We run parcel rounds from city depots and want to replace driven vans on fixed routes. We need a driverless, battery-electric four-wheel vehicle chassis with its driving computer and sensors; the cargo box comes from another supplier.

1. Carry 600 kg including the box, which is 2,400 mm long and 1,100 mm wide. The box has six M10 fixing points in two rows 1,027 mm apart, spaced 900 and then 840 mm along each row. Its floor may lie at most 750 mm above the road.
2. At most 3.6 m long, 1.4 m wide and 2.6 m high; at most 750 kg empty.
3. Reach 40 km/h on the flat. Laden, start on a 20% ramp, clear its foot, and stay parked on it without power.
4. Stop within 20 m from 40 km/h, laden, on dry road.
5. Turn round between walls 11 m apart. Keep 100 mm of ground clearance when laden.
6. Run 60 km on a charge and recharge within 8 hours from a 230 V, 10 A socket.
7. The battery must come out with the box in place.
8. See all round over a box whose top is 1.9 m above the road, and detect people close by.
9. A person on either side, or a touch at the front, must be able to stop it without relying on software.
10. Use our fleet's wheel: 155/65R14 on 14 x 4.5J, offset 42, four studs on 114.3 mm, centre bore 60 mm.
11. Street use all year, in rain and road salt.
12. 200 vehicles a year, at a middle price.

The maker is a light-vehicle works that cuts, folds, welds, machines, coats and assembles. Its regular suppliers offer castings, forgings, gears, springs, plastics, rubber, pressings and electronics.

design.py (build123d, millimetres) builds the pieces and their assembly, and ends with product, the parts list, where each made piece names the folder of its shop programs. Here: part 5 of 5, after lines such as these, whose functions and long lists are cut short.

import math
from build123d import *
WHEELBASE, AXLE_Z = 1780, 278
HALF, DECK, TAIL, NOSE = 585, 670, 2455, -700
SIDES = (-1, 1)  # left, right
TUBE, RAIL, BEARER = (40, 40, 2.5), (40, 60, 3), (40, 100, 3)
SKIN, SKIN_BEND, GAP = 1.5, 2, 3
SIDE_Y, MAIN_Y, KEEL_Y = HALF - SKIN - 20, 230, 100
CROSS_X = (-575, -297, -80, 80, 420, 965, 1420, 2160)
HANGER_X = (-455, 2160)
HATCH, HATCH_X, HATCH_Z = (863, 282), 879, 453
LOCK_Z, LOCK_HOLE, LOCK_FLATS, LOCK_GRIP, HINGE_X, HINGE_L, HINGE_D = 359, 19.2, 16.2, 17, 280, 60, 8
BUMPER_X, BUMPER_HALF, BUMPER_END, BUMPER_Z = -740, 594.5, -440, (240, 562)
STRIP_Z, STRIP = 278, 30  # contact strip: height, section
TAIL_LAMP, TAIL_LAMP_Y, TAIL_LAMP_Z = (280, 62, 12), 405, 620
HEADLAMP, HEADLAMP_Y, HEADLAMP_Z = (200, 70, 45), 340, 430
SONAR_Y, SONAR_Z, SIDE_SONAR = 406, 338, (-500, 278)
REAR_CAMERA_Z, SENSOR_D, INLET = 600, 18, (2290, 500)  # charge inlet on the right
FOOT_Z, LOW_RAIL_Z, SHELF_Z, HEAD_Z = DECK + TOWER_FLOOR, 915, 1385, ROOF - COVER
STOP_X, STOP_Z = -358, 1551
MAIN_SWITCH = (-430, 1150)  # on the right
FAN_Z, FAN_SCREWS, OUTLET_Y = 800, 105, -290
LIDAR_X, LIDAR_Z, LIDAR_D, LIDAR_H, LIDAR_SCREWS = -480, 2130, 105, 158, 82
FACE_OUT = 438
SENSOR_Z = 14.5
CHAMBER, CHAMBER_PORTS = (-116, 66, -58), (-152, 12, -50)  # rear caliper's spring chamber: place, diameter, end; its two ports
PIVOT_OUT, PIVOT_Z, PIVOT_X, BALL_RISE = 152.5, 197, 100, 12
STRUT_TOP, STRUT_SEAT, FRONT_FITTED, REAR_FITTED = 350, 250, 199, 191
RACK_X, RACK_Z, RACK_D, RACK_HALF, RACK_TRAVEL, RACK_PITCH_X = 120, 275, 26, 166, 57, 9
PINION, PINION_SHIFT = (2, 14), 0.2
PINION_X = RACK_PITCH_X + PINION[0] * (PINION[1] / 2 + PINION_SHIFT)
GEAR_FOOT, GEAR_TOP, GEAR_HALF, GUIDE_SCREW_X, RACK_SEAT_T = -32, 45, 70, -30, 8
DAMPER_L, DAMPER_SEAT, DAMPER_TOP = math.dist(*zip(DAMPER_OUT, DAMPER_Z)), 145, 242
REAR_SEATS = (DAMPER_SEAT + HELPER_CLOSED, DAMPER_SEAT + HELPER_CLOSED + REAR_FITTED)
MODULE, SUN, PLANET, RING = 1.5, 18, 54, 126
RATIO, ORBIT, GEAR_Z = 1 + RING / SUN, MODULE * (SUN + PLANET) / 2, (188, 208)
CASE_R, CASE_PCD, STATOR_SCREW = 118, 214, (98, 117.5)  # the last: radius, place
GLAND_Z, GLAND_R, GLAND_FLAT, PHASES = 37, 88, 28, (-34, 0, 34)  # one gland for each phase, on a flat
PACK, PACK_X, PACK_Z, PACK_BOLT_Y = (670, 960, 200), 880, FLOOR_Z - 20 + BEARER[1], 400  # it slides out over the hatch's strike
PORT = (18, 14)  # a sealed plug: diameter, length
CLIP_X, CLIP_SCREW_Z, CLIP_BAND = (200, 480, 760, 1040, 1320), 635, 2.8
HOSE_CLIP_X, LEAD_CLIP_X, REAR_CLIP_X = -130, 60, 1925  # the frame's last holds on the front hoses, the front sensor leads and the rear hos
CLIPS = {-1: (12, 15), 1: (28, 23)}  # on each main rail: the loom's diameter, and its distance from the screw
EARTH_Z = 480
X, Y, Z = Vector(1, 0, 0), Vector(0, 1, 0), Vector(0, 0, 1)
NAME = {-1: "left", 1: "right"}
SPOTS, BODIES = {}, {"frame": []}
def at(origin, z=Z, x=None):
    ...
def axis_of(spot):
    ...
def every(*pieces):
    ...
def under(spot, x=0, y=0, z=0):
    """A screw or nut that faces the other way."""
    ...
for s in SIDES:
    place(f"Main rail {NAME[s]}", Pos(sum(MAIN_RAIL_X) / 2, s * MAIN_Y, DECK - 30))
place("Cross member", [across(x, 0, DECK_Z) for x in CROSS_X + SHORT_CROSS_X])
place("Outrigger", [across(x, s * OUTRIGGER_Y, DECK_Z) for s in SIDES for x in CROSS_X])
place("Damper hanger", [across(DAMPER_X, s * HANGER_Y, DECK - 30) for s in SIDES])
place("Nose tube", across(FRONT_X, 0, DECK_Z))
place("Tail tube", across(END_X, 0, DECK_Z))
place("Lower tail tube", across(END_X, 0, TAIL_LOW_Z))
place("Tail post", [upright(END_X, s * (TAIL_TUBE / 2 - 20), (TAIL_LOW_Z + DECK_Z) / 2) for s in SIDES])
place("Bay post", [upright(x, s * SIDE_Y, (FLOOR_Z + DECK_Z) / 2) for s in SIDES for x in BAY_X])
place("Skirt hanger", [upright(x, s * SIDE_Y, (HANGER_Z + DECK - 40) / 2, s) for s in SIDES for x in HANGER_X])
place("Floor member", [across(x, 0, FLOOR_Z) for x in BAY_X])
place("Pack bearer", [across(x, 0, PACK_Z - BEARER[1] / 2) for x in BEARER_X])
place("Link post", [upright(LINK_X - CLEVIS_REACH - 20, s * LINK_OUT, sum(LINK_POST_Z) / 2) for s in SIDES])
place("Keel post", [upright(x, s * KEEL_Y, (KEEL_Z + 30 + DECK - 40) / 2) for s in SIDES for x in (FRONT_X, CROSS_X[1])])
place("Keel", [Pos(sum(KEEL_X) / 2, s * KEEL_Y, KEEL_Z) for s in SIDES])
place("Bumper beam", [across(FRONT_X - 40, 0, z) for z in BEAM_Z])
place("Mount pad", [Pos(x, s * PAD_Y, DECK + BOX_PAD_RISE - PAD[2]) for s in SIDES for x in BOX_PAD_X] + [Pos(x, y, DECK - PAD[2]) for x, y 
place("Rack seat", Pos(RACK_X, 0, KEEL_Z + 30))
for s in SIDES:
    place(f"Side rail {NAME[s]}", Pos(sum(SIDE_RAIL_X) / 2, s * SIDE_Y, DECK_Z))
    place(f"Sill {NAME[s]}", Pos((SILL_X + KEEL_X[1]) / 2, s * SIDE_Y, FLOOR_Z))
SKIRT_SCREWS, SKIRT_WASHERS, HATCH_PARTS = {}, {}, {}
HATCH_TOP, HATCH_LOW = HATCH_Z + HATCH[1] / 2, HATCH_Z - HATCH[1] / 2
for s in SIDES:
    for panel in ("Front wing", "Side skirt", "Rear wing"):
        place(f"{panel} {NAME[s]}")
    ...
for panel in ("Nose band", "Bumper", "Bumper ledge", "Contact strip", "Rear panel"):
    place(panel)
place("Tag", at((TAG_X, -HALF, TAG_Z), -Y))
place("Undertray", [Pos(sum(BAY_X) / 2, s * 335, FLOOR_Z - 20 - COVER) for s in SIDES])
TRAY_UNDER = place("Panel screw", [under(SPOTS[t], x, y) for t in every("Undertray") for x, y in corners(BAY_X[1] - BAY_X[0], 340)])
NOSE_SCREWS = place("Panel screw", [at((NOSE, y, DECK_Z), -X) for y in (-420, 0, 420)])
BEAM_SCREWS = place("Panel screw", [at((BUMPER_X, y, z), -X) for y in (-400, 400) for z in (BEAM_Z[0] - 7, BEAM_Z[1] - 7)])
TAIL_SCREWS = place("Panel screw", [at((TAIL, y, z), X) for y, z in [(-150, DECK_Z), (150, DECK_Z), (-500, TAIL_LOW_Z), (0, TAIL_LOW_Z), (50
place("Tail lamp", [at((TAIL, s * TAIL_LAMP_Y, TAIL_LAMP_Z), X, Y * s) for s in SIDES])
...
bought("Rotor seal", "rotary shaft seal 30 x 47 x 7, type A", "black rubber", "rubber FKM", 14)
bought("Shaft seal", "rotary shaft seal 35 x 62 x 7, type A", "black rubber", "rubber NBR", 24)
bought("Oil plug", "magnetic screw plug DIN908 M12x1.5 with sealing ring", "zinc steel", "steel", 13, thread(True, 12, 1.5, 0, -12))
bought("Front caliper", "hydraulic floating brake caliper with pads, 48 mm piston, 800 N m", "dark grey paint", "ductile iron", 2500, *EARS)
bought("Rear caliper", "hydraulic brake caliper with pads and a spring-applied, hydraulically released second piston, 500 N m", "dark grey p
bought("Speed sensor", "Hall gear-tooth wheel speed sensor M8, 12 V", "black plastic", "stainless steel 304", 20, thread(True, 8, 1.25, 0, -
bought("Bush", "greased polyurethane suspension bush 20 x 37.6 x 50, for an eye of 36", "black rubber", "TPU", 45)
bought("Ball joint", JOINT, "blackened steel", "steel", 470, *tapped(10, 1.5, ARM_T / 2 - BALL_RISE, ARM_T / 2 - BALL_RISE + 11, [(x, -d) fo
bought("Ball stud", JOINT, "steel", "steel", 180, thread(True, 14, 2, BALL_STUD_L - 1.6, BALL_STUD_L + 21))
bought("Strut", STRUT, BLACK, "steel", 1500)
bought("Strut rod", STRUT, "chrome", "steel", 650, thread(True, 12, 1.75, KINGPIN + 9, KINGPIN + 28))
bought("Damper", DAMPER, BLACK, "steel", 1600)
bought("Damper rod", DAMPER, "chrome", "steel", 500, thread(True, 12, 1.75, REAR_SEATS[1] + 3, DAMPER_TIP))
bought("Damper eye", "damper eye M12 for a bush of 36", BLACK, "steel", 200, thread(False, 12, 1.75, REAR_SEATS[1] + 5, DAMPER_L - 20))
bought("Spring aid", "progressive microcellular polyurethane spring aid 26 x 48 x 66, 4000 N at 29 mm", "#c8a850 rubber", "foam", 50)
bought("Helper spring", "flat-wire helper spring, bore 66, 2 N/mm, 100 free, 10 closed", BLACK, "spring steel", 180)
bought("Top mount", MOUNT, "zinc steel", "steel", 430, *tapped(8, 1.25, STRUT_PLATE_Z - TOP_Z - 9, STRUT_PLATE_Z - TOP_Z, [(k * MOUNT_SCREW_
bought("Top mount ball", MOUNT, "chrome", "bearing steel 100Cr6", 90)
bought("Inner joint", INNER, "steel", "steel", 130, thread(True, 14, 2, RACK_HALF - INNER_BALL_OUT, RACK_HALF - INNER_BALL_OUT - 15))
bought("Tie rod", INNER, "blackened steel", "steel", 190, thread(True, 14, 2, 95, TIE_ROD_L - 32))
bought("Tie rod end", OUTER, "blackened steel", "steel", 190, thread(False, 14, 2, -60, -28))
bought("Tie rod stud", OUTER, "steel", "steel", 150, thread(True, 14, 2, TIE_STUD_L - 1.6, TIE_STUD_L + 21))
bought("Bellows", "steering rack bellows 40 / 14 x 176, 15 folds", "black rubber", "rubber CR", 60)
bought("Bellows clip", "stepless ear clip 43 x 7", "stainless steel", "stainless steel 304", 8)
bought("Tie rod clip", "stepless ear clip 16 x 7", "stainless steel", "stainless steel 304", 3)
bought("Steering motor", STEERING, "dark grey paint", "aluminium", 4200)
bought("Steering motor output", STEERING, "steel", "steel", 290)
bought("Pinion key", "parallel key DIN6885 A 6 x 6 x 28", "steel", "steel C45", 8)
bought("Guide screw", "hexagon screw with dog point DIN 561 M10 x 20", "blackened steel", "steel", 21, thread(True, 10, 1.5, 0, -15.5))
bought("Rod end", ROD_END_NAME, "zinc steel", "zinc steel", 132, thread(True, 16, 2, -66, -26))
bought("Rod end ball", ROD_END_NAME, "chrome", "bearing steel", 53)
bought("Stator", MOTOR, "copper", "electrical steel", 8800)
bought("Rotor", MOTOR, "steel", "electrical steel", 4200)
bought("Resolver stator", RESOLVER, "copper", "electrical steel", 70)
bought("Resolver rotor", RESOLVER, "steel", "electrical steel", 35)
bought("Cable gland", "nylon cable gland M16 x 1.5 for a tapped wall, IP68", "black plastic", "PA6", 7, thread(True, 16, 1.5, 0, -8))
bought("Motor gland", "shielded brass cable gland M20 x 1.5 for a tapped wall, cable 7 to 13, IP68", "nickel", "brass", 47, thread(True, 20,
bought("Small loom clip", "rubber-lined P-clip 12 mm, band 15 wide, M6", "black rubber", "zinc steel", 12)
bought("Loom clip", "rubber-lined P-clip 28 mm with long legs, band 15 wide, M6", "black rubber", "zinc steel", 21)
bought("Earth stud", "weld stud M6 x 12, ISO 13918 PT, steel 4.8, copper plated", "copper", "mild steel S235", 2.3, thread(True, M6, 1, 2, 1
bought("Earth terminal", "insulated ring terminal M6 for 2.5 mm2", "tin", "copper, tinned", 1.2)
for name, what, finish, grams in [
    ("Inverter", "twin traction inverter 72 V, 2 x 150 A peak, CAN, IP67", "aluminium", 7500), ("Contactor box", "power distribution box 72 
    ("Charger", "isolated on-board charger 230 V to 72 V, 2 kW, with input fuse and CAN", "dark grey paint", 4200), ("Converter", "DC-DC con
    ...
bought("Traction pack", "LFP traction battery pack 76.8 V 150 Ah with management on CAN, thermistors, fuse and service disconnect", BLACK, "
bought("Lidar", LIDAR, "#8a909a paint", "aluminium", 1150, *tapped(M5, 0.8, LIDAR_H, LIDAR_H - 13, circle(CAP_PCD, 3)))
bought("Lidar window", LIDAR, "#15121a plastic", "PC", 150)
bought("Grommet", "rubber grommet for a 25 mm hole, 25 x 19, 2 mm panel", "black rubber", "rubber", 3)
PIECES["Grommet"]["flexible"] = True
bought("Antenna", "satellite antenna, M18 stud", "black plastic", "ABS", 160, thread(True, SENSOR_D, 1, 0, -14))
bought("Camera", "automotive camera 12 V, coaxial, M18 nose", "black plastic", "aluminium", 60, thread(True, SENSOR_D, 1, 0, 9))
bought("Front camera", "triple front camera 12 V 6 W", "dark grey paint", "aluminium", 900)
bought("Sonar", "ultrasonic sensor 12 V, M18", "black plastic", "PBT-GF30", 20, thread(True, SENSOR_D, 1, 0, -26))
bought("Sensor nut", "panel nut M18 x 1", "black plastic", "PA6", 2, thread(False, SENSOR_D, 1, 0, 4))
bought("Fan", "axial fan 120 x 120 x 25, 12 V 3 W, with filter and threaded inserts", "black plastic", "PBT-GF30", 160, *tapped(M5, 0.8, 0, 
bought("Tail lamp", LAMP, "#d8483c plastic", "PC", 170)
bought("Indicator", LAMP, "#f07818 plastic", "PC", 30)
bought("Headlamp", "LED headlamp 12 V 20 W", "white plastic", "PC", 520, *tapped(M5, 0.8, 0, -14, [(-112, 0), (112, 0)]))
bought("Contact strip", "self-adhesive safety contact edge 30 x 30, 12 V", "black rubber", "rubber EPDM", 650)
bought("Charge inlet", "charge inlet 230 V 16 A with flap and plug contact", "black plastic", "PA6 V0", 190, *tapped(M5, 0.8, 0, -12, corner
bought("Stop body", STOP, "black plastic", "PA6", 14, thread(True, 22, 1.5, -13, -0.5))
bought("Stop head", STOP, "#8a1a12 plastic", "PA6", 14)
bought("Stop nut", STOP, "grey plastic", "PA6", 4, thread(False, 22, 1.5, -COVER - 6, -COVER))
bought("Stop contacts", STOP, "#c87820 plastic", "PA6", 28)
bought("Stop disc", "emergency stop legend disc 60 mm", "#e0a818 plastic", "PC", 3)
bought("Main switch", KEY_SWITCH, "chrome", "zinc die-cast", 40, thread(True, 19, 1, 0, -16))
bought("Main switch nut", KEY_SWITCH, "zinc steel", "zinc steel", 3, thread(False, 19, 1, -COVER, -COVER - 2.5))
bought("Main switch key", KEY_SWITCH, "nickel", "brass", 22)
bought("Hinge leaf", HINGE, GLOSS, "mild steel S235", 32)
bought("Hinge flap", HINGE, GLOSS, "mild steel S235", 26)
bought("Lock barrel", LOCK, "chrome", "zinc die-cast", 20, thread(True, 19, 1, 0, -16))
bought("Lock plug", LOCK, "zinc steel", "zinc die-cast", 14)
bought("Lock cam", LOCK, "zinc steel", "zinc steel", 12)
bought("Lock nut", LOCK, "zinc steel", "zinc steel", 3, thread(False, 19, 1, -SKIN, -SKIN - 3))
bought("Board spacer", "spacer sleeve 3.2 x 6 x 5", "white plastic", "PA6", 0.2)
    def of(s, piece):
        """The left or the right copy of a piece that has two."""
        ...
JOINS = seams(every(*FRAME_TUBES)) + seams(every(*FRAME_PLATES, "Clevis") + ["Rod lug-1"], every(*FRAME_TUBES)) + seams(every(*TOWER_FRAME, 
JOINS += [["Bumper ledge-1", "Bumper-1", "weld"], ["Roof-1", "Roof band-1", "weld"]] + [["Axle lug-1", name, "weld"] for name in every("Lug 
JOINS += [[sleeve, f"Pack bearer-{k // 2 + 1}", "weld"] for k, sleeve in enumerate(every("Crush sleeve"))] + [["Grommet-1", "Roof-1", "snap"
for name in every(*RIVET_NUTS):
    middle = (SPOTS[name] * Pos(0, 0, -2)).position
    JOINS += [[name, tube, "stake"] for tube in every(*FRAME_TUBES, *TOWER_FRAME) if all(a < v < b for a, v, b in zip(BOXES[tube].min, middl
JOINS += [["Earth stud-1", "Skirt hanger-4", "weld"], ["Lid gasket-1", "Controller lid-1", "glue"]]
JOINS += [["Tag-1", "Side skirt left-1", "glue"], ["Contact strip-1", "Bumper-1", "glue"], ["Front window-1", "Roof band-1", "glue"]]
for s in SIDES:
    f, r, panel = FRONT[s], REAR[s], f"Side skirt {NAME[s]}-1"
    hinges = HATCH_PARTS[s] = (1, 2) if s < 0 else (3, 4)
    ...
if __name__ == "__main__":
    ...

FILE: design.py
    for end in ENDS.values():
        JOINS += [[*end["Wheel bearing outer"], *end["Bearing housing"], "press"], [*end["Wheel bearing inner"], *end["Hub"], "press"], [*end["Housing circlip"], *end["Bearing housing"], "snap"]]
        JOINS += [[stud, *end["Hub"], "press"] for stud in end["Wheel stud"]]
    for name in ("Pinion bearing", "Pinion foot bearing"):
        JOINS += [[f"{name} outer-1", "Steering housing-1", "press"], [f"{name} inner-1", "Pinion-1", "press"]]

    # ======== Joints and drives
    def joint(name, kind, on, moves, point, axis, **more):
        return {"name": name, "type": kind, "on": on, "moves": moves, "at": list(point), "axis": list(axis), **more}

    PINION_MM = math.pi * PINION[0] * PINION[1] / 360  # of rack travel a degree
    LOCK_TO_LOCK = round(RACK_TRAVEL / PINION_MM)
    JOINTS = [joint("steering", "hinge", "frame", "pinion", PINION_AT.position, Z, range=[-LOCK_TO_LOCK, LOCK_TO_LOCK]),
              joint("rack", "slide", "frame", "rack", GEAR.position, Y, range=[-RACK_TRAVEL - 1, RACK_TRAVEL + 1]),
              joint("lateral rod", "ball", "frame", "lateral rod", ROD_ENDS[0], (ROD_ENDS[1] - ROD_ENDS[0]).normalized()),
              joint("main switch", "hinge", "frame", "key", SWITCH.position, -Y, range=[0, 90], holds_by=["Main switch-1", "Main switch key-1"])]
    COUPLES = [{"follows": "rack", "drive": "steering", "ratio": -PINION_MM, "between": ["Rack-1", "Pinion-1"]}]
    DRIVES = [{"joint": "steering", "by": ["Steering motor-1", "Steering motor output-1"], "rated": 40, "peak": 70, "speed": 200}]
    LOOPS, STOPS, SPRINGS = [{"type": "ball", "between": ["lateral rod", "axle"], "at": list(ROD_ENDS[1]), "axis": list(Z)}], [], []
    for body, link in (REAR[-1]["links"] | REAR[1]["links"]).items():  # a bush turns about its bolt, and gives a few degrees the other ways
        ahead, back = link["ends"]
        JOINTS.append(joint(body, "ball", "frame", body, ahead, Y))
        if body == "left lower link":
            JOINTS.append(joint("axle", "ball", body, "axle", back, Y))
        else:
            LOOPS.append({"type": "ball", "between": [body, "axle"], "at": list(back), "axis": list(Y)})
    for s in SIDES:
        side, f, r = NAME[s], FRONT[s], REAR[s]
        kingpin, hub, (low, high) = axis_of(f["strut"]), (WHEELBASE, s * FACE_OUT, AXLE_Z), r["damper ends"]
        damper = (high - low).normalized()
        JOINTS += [
            joint(f"{side} arm", "hinge", "frame", f"{side} arm", (0, s * PIVOT_OUT, PIVOT_Z), X * s),
            joint(f"{side} kingpin", "ball", f"{side} arm", f"{side} knuckle", f["ball"], kingpin),
            joint(f"{side} strut", "slide", f"{side} knuckle", f"{side} strut rod", f["ball"] + kingpin * STRUT_TOP, -kingpin, range=[-STRUT_STROKE[1], STRUT_STROKE[0]]),
            joint(f"{side} tie rod", "ball", "rack", f"{side} tie rod", f["inner"], axis_of(f["rod"])),
            joint(f"front {side} wheel", "hinge", f"{side} knuckle", f"front {side} wheel", (0, s * FACE_OUT, AXLE_Z), -Y),
            joint(f"rear {side} wheel", "hinge", "axle", f"rear {side} wheel", hub, -Y),
            joint(f"{side} rotor", "hinge", "axle", f"{side} rotor", (WHEELBASE, s * 90, AXLE_Z), -Y),
            joint(f"{side} damper", "ball", "axle", f"{side} damper", low, X),
            joint(f"{side} damper rod", "slide", f"{side} damper", f"{side} damper rod", low + damper * DAMPER_TOP, -damper, range=[-DAMPER_STROKE[1], DAMPER_STROKE[0]]),
            joint(f"{side} hatch", "hinge", "frame", f"{side} hatch", (HATCH_X, s * HALF, HATCH_TOP + GAP / 2), X * s, range=[0, 90], after={f"{side} lock": 90}, holds_by=[f"Hinge {half}-{HATCH_PARTS[s][0]}" for half in ("leaf", "flap")]),
            joint(f"{side} lock", "hinge", f"{side} hatch", f"{side} lock", (HATCH_X, s * HALF, LOCK_Z), Y * s, range=[0, 90], holds_by=[of(s, "Lock barrel"), of(s, "Lock plug")]),
            joint(f"{side} stop", "slide", "frame", f"{side} stop", (STOP_X, s * (HALF + 10), STOP_Z), Y * -s, range=[0, 5]),
        ]
        LOOPS += [{"type": "ball", "between": [f"{side} strut rod", "frame"], "at": list(f["top"]), "axis": list(kingpin)},
                  {"type": "ball", "between": [f"{side} tie rod", f"{side} knuckle"], "at": list(f["outer"]), "axis": list(Z)},
                  {"type": "ball", "between": [f"{side} damper rod", "frame"], "at": list(high), "axis": list(X)}]
        for name, stroke, pair in ((f"{side} strut", STRUT_STROKE, ("Strut", "Strut rod")), (f"{side} damper rod", DAMPER_STROKE, ("Damper", "Damper rod"))):
            STOPS += [{"joint": name, "at": end, "between": [of(s, piece) for piece in pair]} for end in (stroke[0], -stroke[1])]
        STOPS += [{"joint": f"{side} hatch", "at": 0, "between": [of(s, "Hatch"), of(s, "Hatch strike")]}, {"joint": "rack", "at": s * (RACK_TRAVEL + 1), "between": [of(-s, "Inner joint"), of(-s, "Rack guide")]}]
        SPRINGS += [{"copy": of(s, "Front spring"), "from": [f"{side} knuckle", list(f["ball"] + kingpin * STRUT_SEAT)], "to": [f"{side} strut rod", list(f["ball"] + kingpin * (STRUT_SEAT + FRONT_FITTED))]}]
        SPRINGS += [{"copy": of(s, "Rear spring"), "from": [f"{side} damper", list(low + damper * REAR_SEATS[0])], "to": [f"{side} damper rod", list(low + damper * REAR_SEATS[1])]}]
        SPRINGS += [{"copy": of(s, "Bellows"), "from": ["frame", [RACK_X, s * 78, RACK_Z]], "to": [f"{side} tie rod", list((f["rod"] * Pos(0, 0, 65)).position)]}]
        for k, (planet, orbit) in enumerate(zip(r["Planet"], r["orbits"])):
            JOINTS.append(joint(f"{side} planet {k + 1}", "hinge", f"rear {side} wheel", f"{side} planet {k + 1}", (orbit * Pos(0, 0, sum(GEAR_Z) / 2)).position, -Y))
            COUPLES.append({"follows": f"{side} planet {k + 1}", "drive": f"rear {side} wheel", "ratio": -RING / PLANET, "between": [planet, of(s, "Ring gear")], "planet": True})
        COUPLES.append({"follows": f"{side} rotor", "drive": f"rear {side} wheel", "ratio": RATIO, "between": [of(s, "Rotor shaft"), r["Planet"][0]], "planet": True})
        DRIVES.append({"joint": f"rear {side} wheel", "by": [of(s, "Stator"), of(s, "Rotor")], "rated": 140, "peak": 400, "speed": 2340, "brake": True})

    # ======== Order of assembly
    def put(names, way=None, travel=60):
        step = {"put": [names] if isinstance(names, str) else list(names)}
        return [step | {"from": list(way), "travel": travel} if way is not None else step]

    def drive(names, travel=30, sign=1):
        """Screws and nuts come in along their own axes."""
        ways = {}
        for name in names:
            ways.setdefault(tuple(round(v, 5) + 0 for v in axis_of(SPOTS[name]) * sign), []).append(name)
        return [step for way, group in ways.items() for step in put(group, way, travel)]

    def group(name, *steps):
        return [{"group": name, "steps": [step for part in steps for step in part]}]

    def each(names, way, travel=60):
        return [step for name in names for step in put(name, way, travel)]

    def led(names, *moves):
        """Several straight moves, from the place outward."""
        return [step | {"path": [list(move) for move in moves]} for step in put(names)]

    def one_by_one(names, travel=30):
        return [step for name in names for step in drive([name], travel)]

    def on_side(s, piece):
        return [name for name in every(piece) if SPOTS[name].position.Y * s > 0]

    def pin_up(pivot_parts):
        return drive(pivot_parts[1:2], 85) + drive(pivot_parts[2:], 25)

    def bushed(parts):
        return drive(parts["Bush"]) + drive([sleeve for sleeve, *_ in parts["pivots"]])

    def wheel_end(name, end):
        out = axis_of(end["spot"])
        return group(f"{name} hub", put(end["Hub"]), put(end["Wheel stud"], -out)) + group(
            name, put(end["Bearing housing"]), put(end["Wheel bearing outer"] + end["Wheel bearing inner"], out), put(end["Housing circlip"], out), put(f"@{name} hub", out),
            put(end["Shaft"], -out, 110), put(end["Hub nut"], out), drive(end["Speed sensor"], 50))

    def brake(end):
        out, inward = axis_of(end["spot"]), Plane(end["spot"]).x_dir
        return put(end["Brake disc"], out, 80) + put(end["Caliper"], -inward, 60) + drive(end["Caliper bolt"], 22)

    def loaded(name, plate, *units):
        return group(name, put(plate), *[drive(every(unit), 60) + drive(UNIT_SCREWS[unit]) for unit in units])

    ORDER = put("Main rail left-1") + put(every("Cross member"), Y) + put("Main rail right-1", Y) + put("Nose tube-1", -X)
    for s in SIDES:
        ORDER += put(on_side(s, "Outrigger") + on_side(s, "Damper hanger"), Y * s) + put(of(s, "Strut plate"), Z) + put(f"Side rail {NAME[s]}-1", Y * s)
    ORDER += put("Tail tube-1", X) + put(every("Mount pad"), Z) + put(every("Bay post", "Skirt hanger", "Keel post", "Tail post"), -Z) + put(every("Lower tail tube", *both("Sill")), -Z)
    ORDER += put(every("Floor member", "Pack bearer"), -Z, 110) + put(every("Link post"), -X) + put(every("Crush sleeve"), Z, 110) + put(every("Keel"), -Z) + put(every("Bumper beam"), -X) + each(["Rack seat-1", "Rod lug-1"], Z)
    for s in SIDES:
        ORDER += put(FRONT[s]["Clevis"], Y * s) + put([name for link in REAR[s]["links"].values() for name in link["Clevis"]], X) + put(REAR[s]["Top clevis"], -Z)
    ORDER += drive(["Earth stud-1"]) + drive(every("Rivet nut", "Rail rivet nut"), 15)

    for s in SIDES:
        side, f, end = NAME[s], FRONT[s], ENDS["front", s]
        kingpin, out = axis_of(f["strut"]), Y * s
        ORDER += group(f"{side} strut", put([of(s, "Strut"), of(s, "Strut rod")]), put(f["Spring aid"], kingpin, 140), put(of(s, "Front spring"), kingpin, 270), put(f["Spring seat"], kingpin, 80), put([of(s, "Top mount"), of(s, "Top mount ball")], kingpin), drive(f["Rod nut"]))
        ORDER += put(f"@{side} strut", -Z) + drive(f["Mount screw"])
        ORDER += wheel_end(f"front {side} end", end)
        ORDER += group(f"{side} steering arm", put(of(s, "Steering arm")), drive(f["Taper seat"]), put([of(s, "Ball joint"), of(s, "Ball stud")], -Z), drive(f["Stud nut"][:1]))
        ORDER += group(f"{side} knuckle", put(of(s, "Knuckle")), put(f["Dowel"], -Z, 20), put(end["Caliper bracket"], out), put(f"@front {side} end", out), drive(end["Housing screw"], 90), put(f"@{side} steering arm", -Z), drive(f["Foot screw"], 60), brake(end))
        ORDER += put(f"@{side} knuckle", -kingpin, 70) + drive(f["Pinch screw"], 65)
        ORDER += group(f"{side} arm", put(of(s, "Lower arm")), put(f["Eye"], -out), bushed(f))
        ORDER += put(f"@{side} arm", -Z, 80) + pin_up(f["pivots"][0]) + pin_up(f["pivots"][1]) + drive(f["Ball bolt"])
    ORDER += group("pinion", put("Pinion-1"), put(["Pinion bearing outer-1", "Pinion bearing inner-1"], Z), put("Pinion key-1", X))
    ORDER += group("steering gear", put("Steering housing-1"), put(["Pinion foot bearing outer-1", "Pinion foot bearing inner-1"], Z, 80), drive(every("Rack guide")), put("Rack-1", Y, 270), drive(["Guide screw-1"]), put("@pinion", Z, 80),
                   put(["Steering motor-1", "Steering motor output-1"], Z), drive(every("Motor screw"), 75),
                   *[put(of(s, "Bellows clip"), Y * s, 100) + put([of(s, "Inner joint"), of(s, "Tie rod")], Y * s) + [{"put": [of(s, "Bellows")], "along": of(s, "Tie rod")}] + put(of(s, "Tie rod clip"), axis_of(FRONT[s]["rod"]), 100) + drive([of(s, "Tie rod nut")]) + put([of(s, "Tie rod end"), of(s, "Tie rod stud")], axis_of(FRONT[s]["rod"])) for s in SIDES])
    ORDER += led("@steering gear", Z * 175, X * 600, Y * -1000) + one_by_one(every("Gear bolt"), 220) + drive(FRONT[-1]["Stud nut"][1:] + FRONT[1]["Stud nut"][1:], 25)

    # The barrel is heated to take its stator. It then runs down guide rods in the tie screws' holes, while a centre holds the rotor's end against the magnets.
    AXLE_STEPS = [put("Centre plate-1"), drive(RESOLVER_GLAND + MOTOR_BREATHER)]
    for s in SIDES:
        side, r, end, out = NAME[s], REAR[s], ENDS["rear", s], Y * s
        rings = lambda name: [of(s, f"{name} outer"), of(s, f"{name} inner")]
        ORDER += group(f"{side} rotor", put(of(s, "Rotor shaft")), put(of(s, "Rotor"), out, 170), put(rings("Drive bearing"), out, 80), put(rings("Tail bearing"), -out), put(of(s, "Resolver rotor"), -out))
        ORDER += group(f"{side} barrel", put(of(s, "Barrel")), put(of(s, "Stator"), out, 130), drive(r["Gland"] + r["Stator screw"]))
        ORDER += group(f"{side} shield", put(of(s, "End shield")), put(of(s, "Rotor seal"), -out), put(of(s, "Wave spring"), -out))
        for k, (planet, needles) in enumerate(zip(r["Planet"], r["Needle bearing"])):
            ORDER += group(f"{side} planet {k + 1}", put(planet), put(needles, out))
        ORDER += group(f"{side} carrier", put(of(s, "Carrier")), *[put(washers[1], -out) + put(f"@{side} planet {k + 1}", -out) + put(washers[0], -out) + put(pin, -out) for k, (pin, washers) in enumerate(zip(r["Planet pin"], r["Thrust washer"]))])
        ORDER += group(f"{side} cover", put(of(s, "Gear cover")), put(rings("Carrier bearing"), -out), put(of(s, "Cover circlip"), -out), put(f"@{side} carrier", -out), put(of(s, "Carrier circlip"), out), put(of(s, "Shaft seal"), out), drive(r["plugs"]))
        ORDER += wheel_end(f"rear {side} end", end)
        ORDER += group(f"{side} axle tube", put(of(s, "Axle tube")), put(r["cheeks"], out, 140), put(of(s, "Cover flange"), -out), put(of(s, "Axle flange"), out), put(of(s, "Damper fork"), -Z), put("Axle lug-1", Z) if s < 0 else [])
        ORDER += group(f"{side} damper", put([of(s, "Damper"), of(s, "Damper rod")]), *[drive(names, 260) for names in (r["Spring aid"], [of(s, "Helper spring")], [of(s, "Rear spring")], r["Spring seat"], [of(s, "Damper eye")])],
                       bushed({"Bush": r["Bush"], "pivots": [r["low pivot"], r["top pivot"]]}))
        AXLE_STEPS += [put(of(s, "Resolver stator"), out), put(f"@{side} rotor", out), put(f"@{side} barrel", out, 200), put(f"@{side} shield", out, 80), drive(r["Tie screw"], 170), put(of(s, "Ring gear"), out),
                       put(f"@{side} cover", out), drive(r["Ring screw"], 95), put(f"@{side} axle tube", out, 20),
                       *[led(bolt, out * 120, Z * (-180 if SPOTS[bolt].position.Z < AXLE_Z - 1 else 180)) for bolt in r["Cover bolt"]]]
        for body, link in r["links"].items():
            along = (link["ends"][1] - link["ends"][0]).normalized()
            ORDER += group(body, put(link["bar"]), put(link["Eye"][0], -along), put(link["Eye"][1], along), bushed(link))
            AXLE_STEPS += [put(f"@{body}", -X, 200), pin_up(link["pivots"][1])]
        AXLE_STEPS += [put(end["Caliper bracket"], out), put(f"@rear {side} end", out, 240), drive(end["Housing screw"], 90), brake(end), put(f"@{side} damper", Z), pin_up(r["low pivot"])]
    ORDER += group("axle", *AXLE_STEPS) + led("@axle", Z * -50, X * 80)
    for r in REAR.values():
        ORDER += [step for link in r["links"].values() for step in pin_up(link["pivots"][0])] + pin_up(r["top pivot"])
    ORDER += group("lateral rod", put("Lateral rod-1"), *[drive([f"Rod lock nut-{k}"]) + put([f"Rod end-{k}", f"Rod end ball-{k}"], axis_of(SPOTS[f"Rod end-{k}"])) for k in (1, 2)])
    ORDER += put(every("Rod spacer")[::2], -Z) + put("@lateral rod", -Z) + led("Rod bolt-1", Z * 75, X * 60, Z * -250) + drive(["Rod bolt-2"], 75) + put(every("Rod spacer")[1::2], -Z) + drive(every("Rod nut"))

    ORDER += group("controller lid", put("Controller lid-1"), put("Lid gasket-1", -Z))
    ORDER += group("controller", put("Controller case-1"), drive(CASE_GLANDS), put(every("Board spacer"), Z), put("Controller board-1", Z), drive(every("Board screw")), put("@controller lid", Z), drive(LID_SCREWS))
    ORDER += put("Front tray-1", -Y, 1050) + one_by_one(FRONT_TRAY_SCREWS) + led("@controller", Z * 55, X * -400) + drive(CASE_FIXING)
    for unit in FRONT_UNITS:
        ORDER += led(every(unit), Z * 55, X * -450) + drive(UNIT_SCREWS[unit])
    ORDER += loaded("inverter tray", "Inverter tray-1", "Inverter", "Contactor box") + put("@inverter tray", -Z, 80)
    ORDER += loaded("charger tray", "Charger tray-1", "Charger", "Converter", "Rear body module") + put("@charger tray", -Z, 120) + drive(HUNG_SCREWS)
    ORDER += put("Traction pack-1", -Y, 1100) + drive(PACK_BOLTS, 125) + drive(every("Pack nut")) + put(every("Undertray"), -Z) + drive(TRAY_UNDER)
    ORDER += drive(every("Small loom clip", "Loom clip")) + drive(CLIP_SCREWS) + drive(["Earth terminal-1"]) + drive(["Earth nut-1"])

    ORDER += loaded("cradle", "Cradle-1", "Computer")
    ORDER += group("middle covers", put("Navigation unit-1"), put("Middle cover left-1", X), put("Middle cover right-1", X), put(["Network switch-1", "Router-1"], -X), drive(UNIT_SCREWS["Navigation unit"] + UNIT_SCREWS["Network switch"] + UNIT_SCREWS["Router"]))
    ORDER += group("roof", put("Roof band-1"), put("Roof-1", Z), put("Front window-1", -X), *[put(of(s, "Side window"), Y * -s) + drive(CAMERAS[s][:1], sign=-1) + drive(CAMERAS[s][1:]) for s in SIDES], put(["Grommet-1", "Antenna-1"], Z), drive([ANTENNA_NUT]))
    ORDER += group("tower", put("Tower floor-1"), put(every("Front post", *both("Rear post")), Z), put(["Foot rail-1", "Shelf rail-1", "Head rail-1"], X), put(["Lower centre post-1", "Upper centre post-1"], X), put(every("Low rail"), X),
                   put(every("Front rail"), -X), put(every("Tie"), Z), put(every("Gusset"), -X), drive(every("Tower rivet nut"), 15), *[drive(every(unit)) + drive(UNIT_SCREWS[unit]) for unit in ("Fuse box", "Terminal block", "Safety relay", "Backup battery")],
                   put("@middle covers", -X, 100), drive(PLATE_SCREWS + EAR_SCREWS), put("Front camera-1", -Z), drive(FRONT_CAMERA_SCREWS))
    ORDER += put("@tower", Z) + drive(TOWER_BOLTS) + led("@cradle", Z * 6, X * 400) + drive(CRADLE_SCREWS) + put("@roof", Z, 160) + drive(ROOF_SCREWS + BAND_SCREWS)
    ORDER += put("Riser-1", Z) + drive(RISER_SCREWS) + put("Pedestal-1", Z, 140) + put(["Lidar-1", "Lidar window-1"], Z) + drive(LIDAR_FIXING) + put("Sun cap-1", Z) + drive(CAP_SCREWS)

    for s in SIDES:
        side, out = NAME[s], Y * s
        ORDER += group(f"{side} upper cover", put(f"Upper cover {side}-1"), put(of(s, "Stop disc"), out), put([of(s, "Stop body"), of(s, "Stop head")], out), put(of(s, "Stop nut"), -out), put(of(s, "Stop contacts"), -out))
        if s > 0:
            ORDER += group("right lower cover", put("Lower cover right-1"), put(["Main switch-1", "Main switch key-1"], out), put("Main switch nut-1", -out))
        ORDER += put(f"@{side} upper cover", out, 170) + put("@right lower cover" if s > 0 else "Lower cover left-1", out, 170) + drive(COVER_SCREWS[s])
        ORDER += group(f"{side} skirt", put(f"Side skirt {side}-1"), put(of(s, "Hatch strike"), -out), *[put([f"Hinge leaf-{k}", f"Hinge flap-{k}"], -out) for k in HATCH_PARTS[s]], put(of(s, "Hatch"), out),
                       put([of(s, "Lock barrel"), of(s, "Lock plug")], out), put(of(s, "Lock nut"), -out), put(of(s, "Lock cam"), -out), put("Tag-1", out) if s < 0 else [])
        if s > 0:
            ORDER += group("right rear wing", put("Rear wing right-1"), put("Charge inlet-1", -Y), drive(INLET_SCREWS))
        ORDER += put(f"Front wing {side}-1", out) + put(f"@{side} skirt", out) + put("@right rear wing" if s > 0 else "Rear wing left-1", out, 80) + drive(SKIRT_WASHERS[s]) + drive(SKIRT_SCREWS[s])
    ORDER += group("front cover", put("Lower front cover-1"), put("Fan-1", X), drive(FAN_FIXING)) + put("@front cover", -X) + put("Upper front cover-1", -X) + drive(FACE_SCREWS)
    TAIL_SONARS, TAIL_NUTS = every("Sonar")[::3], SONAR_NUTS[::3]
    ORDER += group("rear panel", put("Rear panel-1"), drive(TAIL_SONARS), drive(TAIL_NUTS), put(REAR_CAMERA[:1], -X), drive(REAR_CAMERA[1:])) + put("@rear panel", X, 100) + drive(TAIL_SCREWS)
    ORDER += [step for s in SIDES for step in put([of(s, "Tail lamp"), of(s, "Indicator")], X)] + drive(LAMP_SCREWS)
    ORDER += group("bumper", put("Bumper-1"), put("Bumper ledge-1", Z), drive([n for n in every("Sonar") if n not in TAIL_SONARS]), drive([n for n in SONAR_NUTS if n not in TAIL_NUTS]), put(every("Headlamp"), X), drive(HEADLAMP_SCREWS))
    ORDER += put("Nose band-1", -X) + drive(NOSE_SCREWS) + put("@bumper", -X, 320) + drive(BEAM_SCREWS) + put(every("Bumper spacer"), X) + drive(every("Bumper screw")[:2]) + put("Contact strip-1", -X)
    for end in ENDS.values():
        ORDER += put(end["Rim"] + end["Tyre"] + end["Centre cap"], axis_of(end["spot"]), 200) + drive(end["Wheel nut"])

    # 76.8 V, 300 A: pack (fuse, service disconnect) > contactor box > inverter, in 50 mm2 > each motor (150 A peak), in three screened leads of 16 mm2.
    #   Charger (26 A) and converter (15 A) hang on fuses of their own in the contactor box. One lead takes resolvers and winding sensors to the inverter.
    # 230 V, 10 A: charge inlet > charger (input fuse); the inlet's earth goes to the charger and to a stud of its own on the frame.
    #   With a plug in the inlet, its contact opens the drive contactor's coil circuit, so that the vehicle can't drive off.
    # 13.8 V, 72 A: converter > auxiliary battery > steering contactor and motor (50 A), brake unit (30 A), controller (1.5 A), fuse box (40 A) > terminal block.
    #   The main switch turns all three 12 V batteries on and off, by a core in each one's lead; without 12 V the pack's contactors are open.
    # Terminal block, a fuse for each way, 12 V and CAN: computer (10 A; cameras), switch (lidar, router), navigation unit (antenna), fan, backup batteries,
    #   safety relay, inverter, steering sensor, brake unit (calipers, speed sensors), body modules (lamps, sonars, speaker; the charger's CAN),
    #   controller (from there on through the contactor box to the pack's management).
    # Both stop buttons and the contact strip trip the safety relay. With no program between, it takes the current from the drive contactor's coil and calls for
    #   full service braking; 5 s later, at rest, it drops the release valve and the steering contactor. The controller can drop contactor and valve at any time.
    # The rear calipers' springs brake whenever the release valve has no current: after a stop, when parked, and if the 12 V supply fails.
    CABLES, HIGH, LOW, SLACK = [], "#f0601a rubber", "black rubber", None

    def plug(unit, k, copy=0):
        return UNITS[unit][0][copy] * plug_spot(unit, k) * Pos(0, 0, PORT[1])

    def cable(d, finish, *stations):
        """From plug to plug round corners of four diameters. A name sets the body that carries what follows; after SLACK it hangs free."""
        body, route = "frame", []
        for station in stations:
            if isinstance(station, Location):
                ends = [(body, station.position + axis_of(station) * reach) for reach in (0, 4.6 * d)]
                route += ends[::-1] if route else ends
            elif isinstance(station, tuple):
                route.append((body, Vector(station)))
            else:
                body = station
        ways = [(b - a).normalized() for (_, a), (_, b) in zip(route, route[1:])]
        through = [(*route[0], ways[0])]
        for (body, corner), u, v in zip(route[1:], ways, ways[1:]):
            cut = 4 * d * math.tan(math.radians(u.get_angle(v)) / 2)
            through += [(body, corner - u * cut, u), (body, corner + v * cut, v)] if body and cut > 0.01 else []
        CABLES.append({"d": d, "finish": finish, "through": [[body, list(point), list(way)] for body, point, way in through + [(*route[-1], ways[-1])]]})

    def loom(s, across_it, up, last=CLIP_X[-1]):
        """The two ends of a cable's place in a loom."""
        return [tuple(LOOM[s] + Vector(x, across_it, up)) for x in (CLIP_X[0] - 50, last + 40)]

    def under_rail(s, out, last):
        """The same in the clips by a front wheel."""
        d, reach = CLIPS[-1]
        return [(x, s * (MAIN_Y - reach + out), DECK - RAIL[1] - CLIP_BAND - d / 2) for x in (HOSE_CLIP_X - 50, last + 40)]

    pack_plugs = [at((PACK_X + PACK[0] / 2 + 24, y, PACK_Z + z), X) for y, z in PACK_PLUGS]
    gland_ends = [SPOTS[name] * Pos(0, 0, -21) for name in CASE_GLANDS]
    for k in (0, 1):
        cable(14, HIGH, pack_plugs[k], plug("Contactor box", k))
    cable(14, HIGH, plug("Contactor box", 2), plug("Inverter", 0))
    cable(14, HIGH, plug("Contactor box", 3), (1545, -256, 552), (1740, -256, 552), plug("Inverter", 1))
    cable(8, HIGH, plug("Contactor box", 4), (1585, 226, 552), (1985, 226, 552), (1985, 135, 552), plug("Charger", 0))
    cable(8, HIGH, plug("Contactor box", 5), (1545, 226, 552), (1605, 226, 574), (1965, 226, 574), (2038, 100, 585), (2038, -65, 552), plug("Converter", 0))
    cable(5, LOW, under(SPOTS["Charge inlet-1"], 0, -18, -55), (INLET[0], 440, INLET[1] + 18), (2150, 226, 592), (1945, 226, 592), (1895, 187, 574), plug("Contactor box", 8))
    cable(4, "#2a6fb0 rubber", plug("Charger", 2), (2412, 25, 552), (2412, 65, 542), (2375, 65, 542), plug("Rear body module", 5))
    cable(9, LOW, plug("Inverter", 3), (1985, 0, 470), SLACK, (2020, 0, 300), "axle", tuple((SPOTS[RESOLVER_GLAND[0]] * Pos(0, 0, 70)).position), SPOTS[RESOLVER_GLAND[0]] * Pos(0, 0, 23 - CASE_R))
    cable(10, HIGH, plug("Charger", 1), (2425, 135, 552), (2425, 290, 560), (INLET[0], 400, INLET[1]), SPOTS["Charge inlet-1"] * under(Location(), z=-55))
    cable(4, "#7ab82a rubber", under(SPOTS["Charge inlet-1"], -20, z=-55), (INLET[0] - 20, 485, INLET[1]), (HANGER_X[1] + 65, 485, EARTH_Z), (HANGER_X[1] + 65, SIDE_Y - 23, EARTH_Z), EARTH * at((21.5, 0, 3), X))
    cable(6, LOW, pack_plugs[2], plug("Contactor box", 7))
    cable(14, "red rubber", plug("Converter", 1), (2005, 195, 618), *loom(1, 2, 6.5)[::-1], (-130, 190, 615), (-220, 190, 570), (-300, 355, 560), (-420, 355, 560), plug("Auxiliary battery", 4))
    cable(10, LOW, plug("Auxiliary battery", 3), (-455, 355, 535), (-455, 200, 535), (-605, 100, 535), (-605, -160, 535), plug("Steering contactor", 2))
    cable(10, LOW, plug("Steering contactor", 1), (-605, -190, 555), (-455, -110, 545), (-370, -55, 535), (420, -55, 535), (420, -20, 350), PINION_AT * at((190 + PORT[1], -20, GEAR_TOP + 30), X))
    cable(8, LOW, plug("Auxiliary battery", 2), (-490, 355, 490), (-335, 290, 490), (-335, 226, 327), plug("Brake unit", 11))
    cable(9, LOW, plug("Auxiliary battery", 1), (-525, 355, 505), (-510, -318, 505), (-510, -318, 723), plug("Fuse box", 0))
    cable(9, LOW, plug("Auxiliary battery", 0), (-560, 355, 485), (-535, -170, 485), (-535, -170, 262), gland_ends[0])
    cable(9, LOW, gland_ends[2], (-475, -170, 262), (-475, -170, 500), (-370, -30, 575), (-220, -30, 575), (60, 170, 590), *loom(1, -4.5, -8), (1410, 130, 570), plug("Contactor box", 6))
    cable(9, LOW, gland_ends[3], (-445, -160, 262), (-445, -160, 400), (-400, -220, 400), plug("Release valve", 0))
    for k in (0, 1):
        cable(5, LOW, plug("Brake unit", 9 + k), (-330, 178 + 24 * k, 327), (-330, 100, 327 + 20 * k), (-330, -120 - 30 * k, 327 + 20 * k), (-330, -170 - 40 * k, 287), plug("Release valve", 3 + k))
    cable(5, "yellow rubber", plug("Terminal block", 7), (-385, -105, 880), (-605, -300, 880), plug("Safety relay", 5))
    cable(4, "yellow rubber", plug("Safety relay", 3), (-605, -360, 815), (-535, -360, 815), (-535, -360, 600), (-605, -220, 560), plug("Steering contactor", 0))
    cable(4, "yellow rubber", plug("Safety relay", 4), (-605, -330, 815), (-535, -330, 815), (-535, -330, 605), (-630, 190, 590), (-630, 190, 297), plug("Brake unit", 12))
    cable(4, "yellow rubber", plug("Safety relay", 1), (-635, -330, 835), (-522, -345, 835), (-522, -345, 575), (-640, -260, 480), (-640, -40, 410), (-670, 0, 370), (-670, 0, STRIP_Z + 8), at((BUMPER_X, 0, STRIP_Z + 8), X))
    cable(5, LOW, plug("Terminal block", 11), (-385, 15, 890), (MAIN_SWITCH[0], 480, 890), (MAIN_SWITCH[0], 480, MAIN_SWITCH[1]), under(SWITCH, z=-38))
    cable(9, "red rubber", plug("Fuse box", 1), (-490, -318, 793), (-490, -120, 708), plug("Terminal block", 12))
    for k in (0, 1):
        cable(7, "red rubber", plug("Backup battery", 0, k), (-535 + 20 * (1 - k), (182, 314)[k], 823), (-535 + 20 * (1 - k), -60 * k, 708), plug("Terminal block", 14 - k))
    for k, (d, finish, *onward) in enumerate([
        (9, LOW, (-505, -170, 400), (-505, -170, 262), gland_ends[1]),
        (6, "white rubber", (-390, 0, 400), plug("Front body module", 5)),
        (5, "#2a6fb0 rubber", (-350, 20, 500), (RACK_X + PINION_X, 0, 500), PINION_AT * Pos(0, 0, GEAR_TOP + 68 + PORT[1])),
        (6, "white rubber", (-400, 170, 580), (40, 176, 600), *loom(1, -8.5, 6.5), (1480, 199, 586), (1625, 199, 586), (1680, 199, 552), plug("Inverter", 2)),
        (7, "#2a6fb0 rubber", (-400, 170, 615), (-60, 170, 615), *loom(1, 5.5, -8.5), (1490, 170, 615), (1910, 170, 615), (2360, -105, 615), plug("Rear body module", 2)),
        (5, "#b0452a rubber", (-350, 154, 470), (-350, 154, 327), plug("Brake unit", 8)),
    ]):
        top, y = 830 + 10 * k, -70 + 26 * k
        cable(d, finish, plug("Terminal block", k), (-415, -135 + 30 * k, top), (-498, y, top), (-498, y, 560), *onward)
    cable(5, "#2a6fb0 rubber", plug("Terminal block", 6), (-385, -135, 860), (-322.5, -327, 860), plug("Network switch", 0))
    cable(4, "white rubber", plug("Terminal block", 8), (-385, -75, 900), (-685, 50, 900), at((NOSE + 15, 50, FAN_Z + 60)))
    cable(7, "white rubber", plug("Terminal block", 9), (-385, -45, 1340), (-360, 15, 1400), (-360, 15, 1457), plug("Computer", 5))
    cable(5, "#b0452a rubber", plug("Terminal block", 10), (-385, -15, 880), (-322.5, -40, 940), plug("Navigation unit", 1))
    cable(5, LOW, plug("Network switch", 1), (-375, -150, 1004), (-375, 110, 983), plug("Router", 0))
    cable(5, LOW, plug("Network switch", 2), plug("Navigation unit", 2))
    cable(5, LOW, plug("Network switch", 3), (-322.5, -150, 1184), (-396, -110, 1340), (-396, 25, 1400), (-396, 25, 1457), plug("Computer", 4))
    cable(6, LOW, plug("Network switch", 4), (-322.5, -180, 1244), (-322.5, -150, 1335), (-312, -8, 1420), (-312, -8, 1945), (LIDAR_X, 0, 1945), under(SPOTS["Lidar-1"], z=-PORT[1]))
    cable(4, LOW, plug("Navigation unit", 0), (-322.5, -50, 1380), (-322, -12, 1440), (-322, -12, 1950), (LIDAR_X + 110, -320, 1950), under(SPOTS["Antenna-1"], z=-14))
    cable(4, LOW, plug("Computer", 0), (-540, 8, 1457), (-334, 8, 1480), (-334, 8, 1830), (-590, 50, 1830), at((-590, 50, HEAD_Z - 140), -Z))
    cable(4, LOW, plug("Computer", 3), (-432, 35, 1457), (-525, 0, 1330), (-525, 0, 590), (-525, -170, 590), (-400, -170, 615), (40, -170, 615), *loom(-1, 3.5, 1.5), (1480, -170, 615), (2200, -170, 615), (2360, 0, 615), under(SPOTS[REAR_CAMERA[0]], z=-30))
    cable(4, LOW, plug("Front body module", 3), (-490, 0, 340), (-535, 0, 340), plug("Speaker", 0))
    for s in SIDES:
        side, k, front, rear = NAME[s], (s + 1) // 2, ENDS["front", s]["spot"], ENDS["rear", s]["spot"]
        tail_sonar, front_sonar, side_sonar = (under(SPOTS[name], z=-26) for name in every("Sonar")[3 * k : 3 * k + 3])
        for n, (phase, gland) in enumerate(zip(PHASES, REAR[s]["Gland"])):
            lead, winding = plug("Inverter", 4 + 3 * k + n), math.sqrt(78**2 - phase**2)
            cable(10, HIGH, lead, (1962 + 14 * n, lead.position.Y, 500), SLACK, (2010 + 30 * n, lead.position.Y, 430 - 30 * n), "axle", tuple((SPOTS[gland] * Pos(0, 0, 60)).position), SPOTS[gland] * Pos(0, 0, winding - GLAND_R))
        cable(4, LOW, plug("Computer", 1 + k), (-504 + 36 * k, 20, 1457), (-312 - 10 * k, 6, 1500), (-312 - 10 * k, 6, 1935), (-330, s * 480, 1935), under(SPOTS[CAMERAS[s][0]], z=-30))
        cable(4, "yellow rubber", plug("Safety relay", 2 * k), (-635, -360 + 60 * k, 910), (-480, s * 480, 910), (STOP_X, s * 555, 960), at((STOP_X, s * 555, STOP_Z - 19), -Z))
        cable(5, LOW, plug("Front body module", 6 * k), (-490, s * 30, 470), (-620, s * HEADLAMP_Y, 470), under(SPOTS[f"Headlamp-{k + 1}"], z=-HEADLAMP[2]))
        cable(4, LOW, plug("Front body module", 6 * k + 1), (-440, s * 30, 455), (-640, s * SONAR_Y, 455), (-640, s * SONAR_Y, SONAR_Z), front_sonar)
        cable(4, LOW, plug("Front body module", 6 * k + 2), (-390, s * 30, 440), (SIDE_SONAR[0], s * 500, 440), (SIDE_SONAR[0], s * 500, 318), side_sonar)
        cable(4, LOW, plug("Rear body module", 4 * k), (2360, -171 + 132 * k, 610), (2418, -140 + 110 * k, 575), (2416, s * 270, 575), (2385, s * TAIL_LAMP_Y, TAIL_LAMP_Z), under(SPOTS[f"Tail lamp-{k + 1}"], z=-PORT[1]))
        cable(4, LOW, plug("Rear body module", 1 + 2 * k), (2360, -138 + 66 * k, 614), (2425, -120 + 66 * k, 560), (2425, s * 240, 530), (2390, s * SONAR_Y, 470), (2390, s * SONAR_Y, SONAR_Z), tail_sonar)
        pipe, parking, signal = ((7.5, -2), (11, 2.5), (-6.5, -1.5)) if s > 0 else ((-1.5, 2.5), (1.5, -3), (-3, -2.5))
        outer, inner = 190 + s * 36, 190 + s * 12  # the brake unit's columns of ports: front wheels outside, rear wheels inside
        cable(6, LOW, plug("Brake unit", 3 * k), (-275, outer, 277), (-275, outer, 520), (-190, s * 210, 520), *under_rail(s, -2.5, HOSE_CLIP_X), SLACK, (-114, s * 20, 360), f"{side} knuckle", under(front, -114, 0, -8))
        cable(4, LOW, plug("Brake unit", 4 + 3 * k), (-305, outer, 302), (-305, outer, 545), (-245, outer, 545), (-215, s * 220, 545), *under_rail(s, 3.5, LEAD_CLIP_X), SLACK, (130, s * 40, 380), f"{side} knuckle", (105, s * 385, 330), (105, s * 452.5, AXLE_Z), front * at((78, 0, SENSOR_Z), X))
        service, release = (rear * at((CHAMBER_PORTS[0], j * CHAMBER_PORTS[1], CHAMBER_PORTS[2]), -X) for j in (s, -s))
        cable(6, LOW, plug("Brake unit", 1 + k), (-275, inner, 277), (-275, inner, 490), (-100, s * 190, 597), *loom(s, *pipe, REAR_CLIP_X), (1965, s * 200 - 10, 500), SLACK, (2200, s * 200, 370), "axle", (1965, s * 330, service.position.Z), service)
        cable(4, LOW, plug("Brake unit", 5 + k), (-305, inner, 302), (-305, inner, 510), (-240, inner, 535), (-100, s * 178, 597), *loom(s, *signal), (1470, s * 190, 597), (1470, s * 372, 500), SLACK, (1520, s * 372, 330), "axle", (1672, s * 372, 305), (1672, s * 452.5, AXLE_Z), rear * at((78, 0, SENSOR_Z), X))
        cable(5, LOW, plug("Release valve", 1 + k), (-400, -190 + 30 * k, 560 - 80 * k), (-240, -178 + 200 * k, 560), (-160, s * 150, 580), (-100, s * 166, 597), *loom(s, *parking, REAR_CLIP_X), (1965, s * 200 + 10, 490), SLACK, (2200, s * 230, 370), "axle", (1975, s * 330, release.position.Z), release)

    def steered(angle):
        return {"steering": angle, "left strut": abs(angle) / 50, "right strut": abs(angle) / 50}

    product = {
        "name": "Driverless logistics vehicle chassis",
        "yearly": 200,
        "pieces": PIECES,
        "bodies": BODIES,
        "joins": JOINS,
        "joints": JOINTS,
        "loops": LOOPS,
        "couples": COUPLES,
        "stops": STOPS,
        "springs": SPRINGS,
        "drives": DRIVES,
        "rolls": {"along": [-1, 0, 0], "wheels": [[f"{axle} {NAME[s]} wheel", end["Tyre"][0]] for (axle, s), end in ENDS.items()]},
        "tools": [{"on": "Cross member-6", "at": [CROSS_X[5], 0, DECK], "payload_kg": 600}],
        "carries": [{"on": every(*both("Main rail", "Side rail")), "newtons": 5900}],
        "cables": CABLES,
        "order": ORDER,
        "show": [{"move": {"roll": 500} | steered(0), "seconds": 1},
                 *[{"move": {"roll": 600 + 100 * k, "left damper rod": stroke, "right damper rod": stroke / 3}, "seconds": 0.3} for k, stroke in enumerate((30, 0))],
                 *[{"move": {"roll": 950 + 250 * k} | steered(angle), "seconds": 0.8} for k, angle in enumerate((220, 0, -220, 0))],
                 {"move": {"left lock": 90}, "seconds": 0.4}, {"move": {"left hatch": 85}, "seconds": 1}],
        "spec": {"grams": 610000, "size": [3240, 1250, 2290], "volts": 76.8},
    }
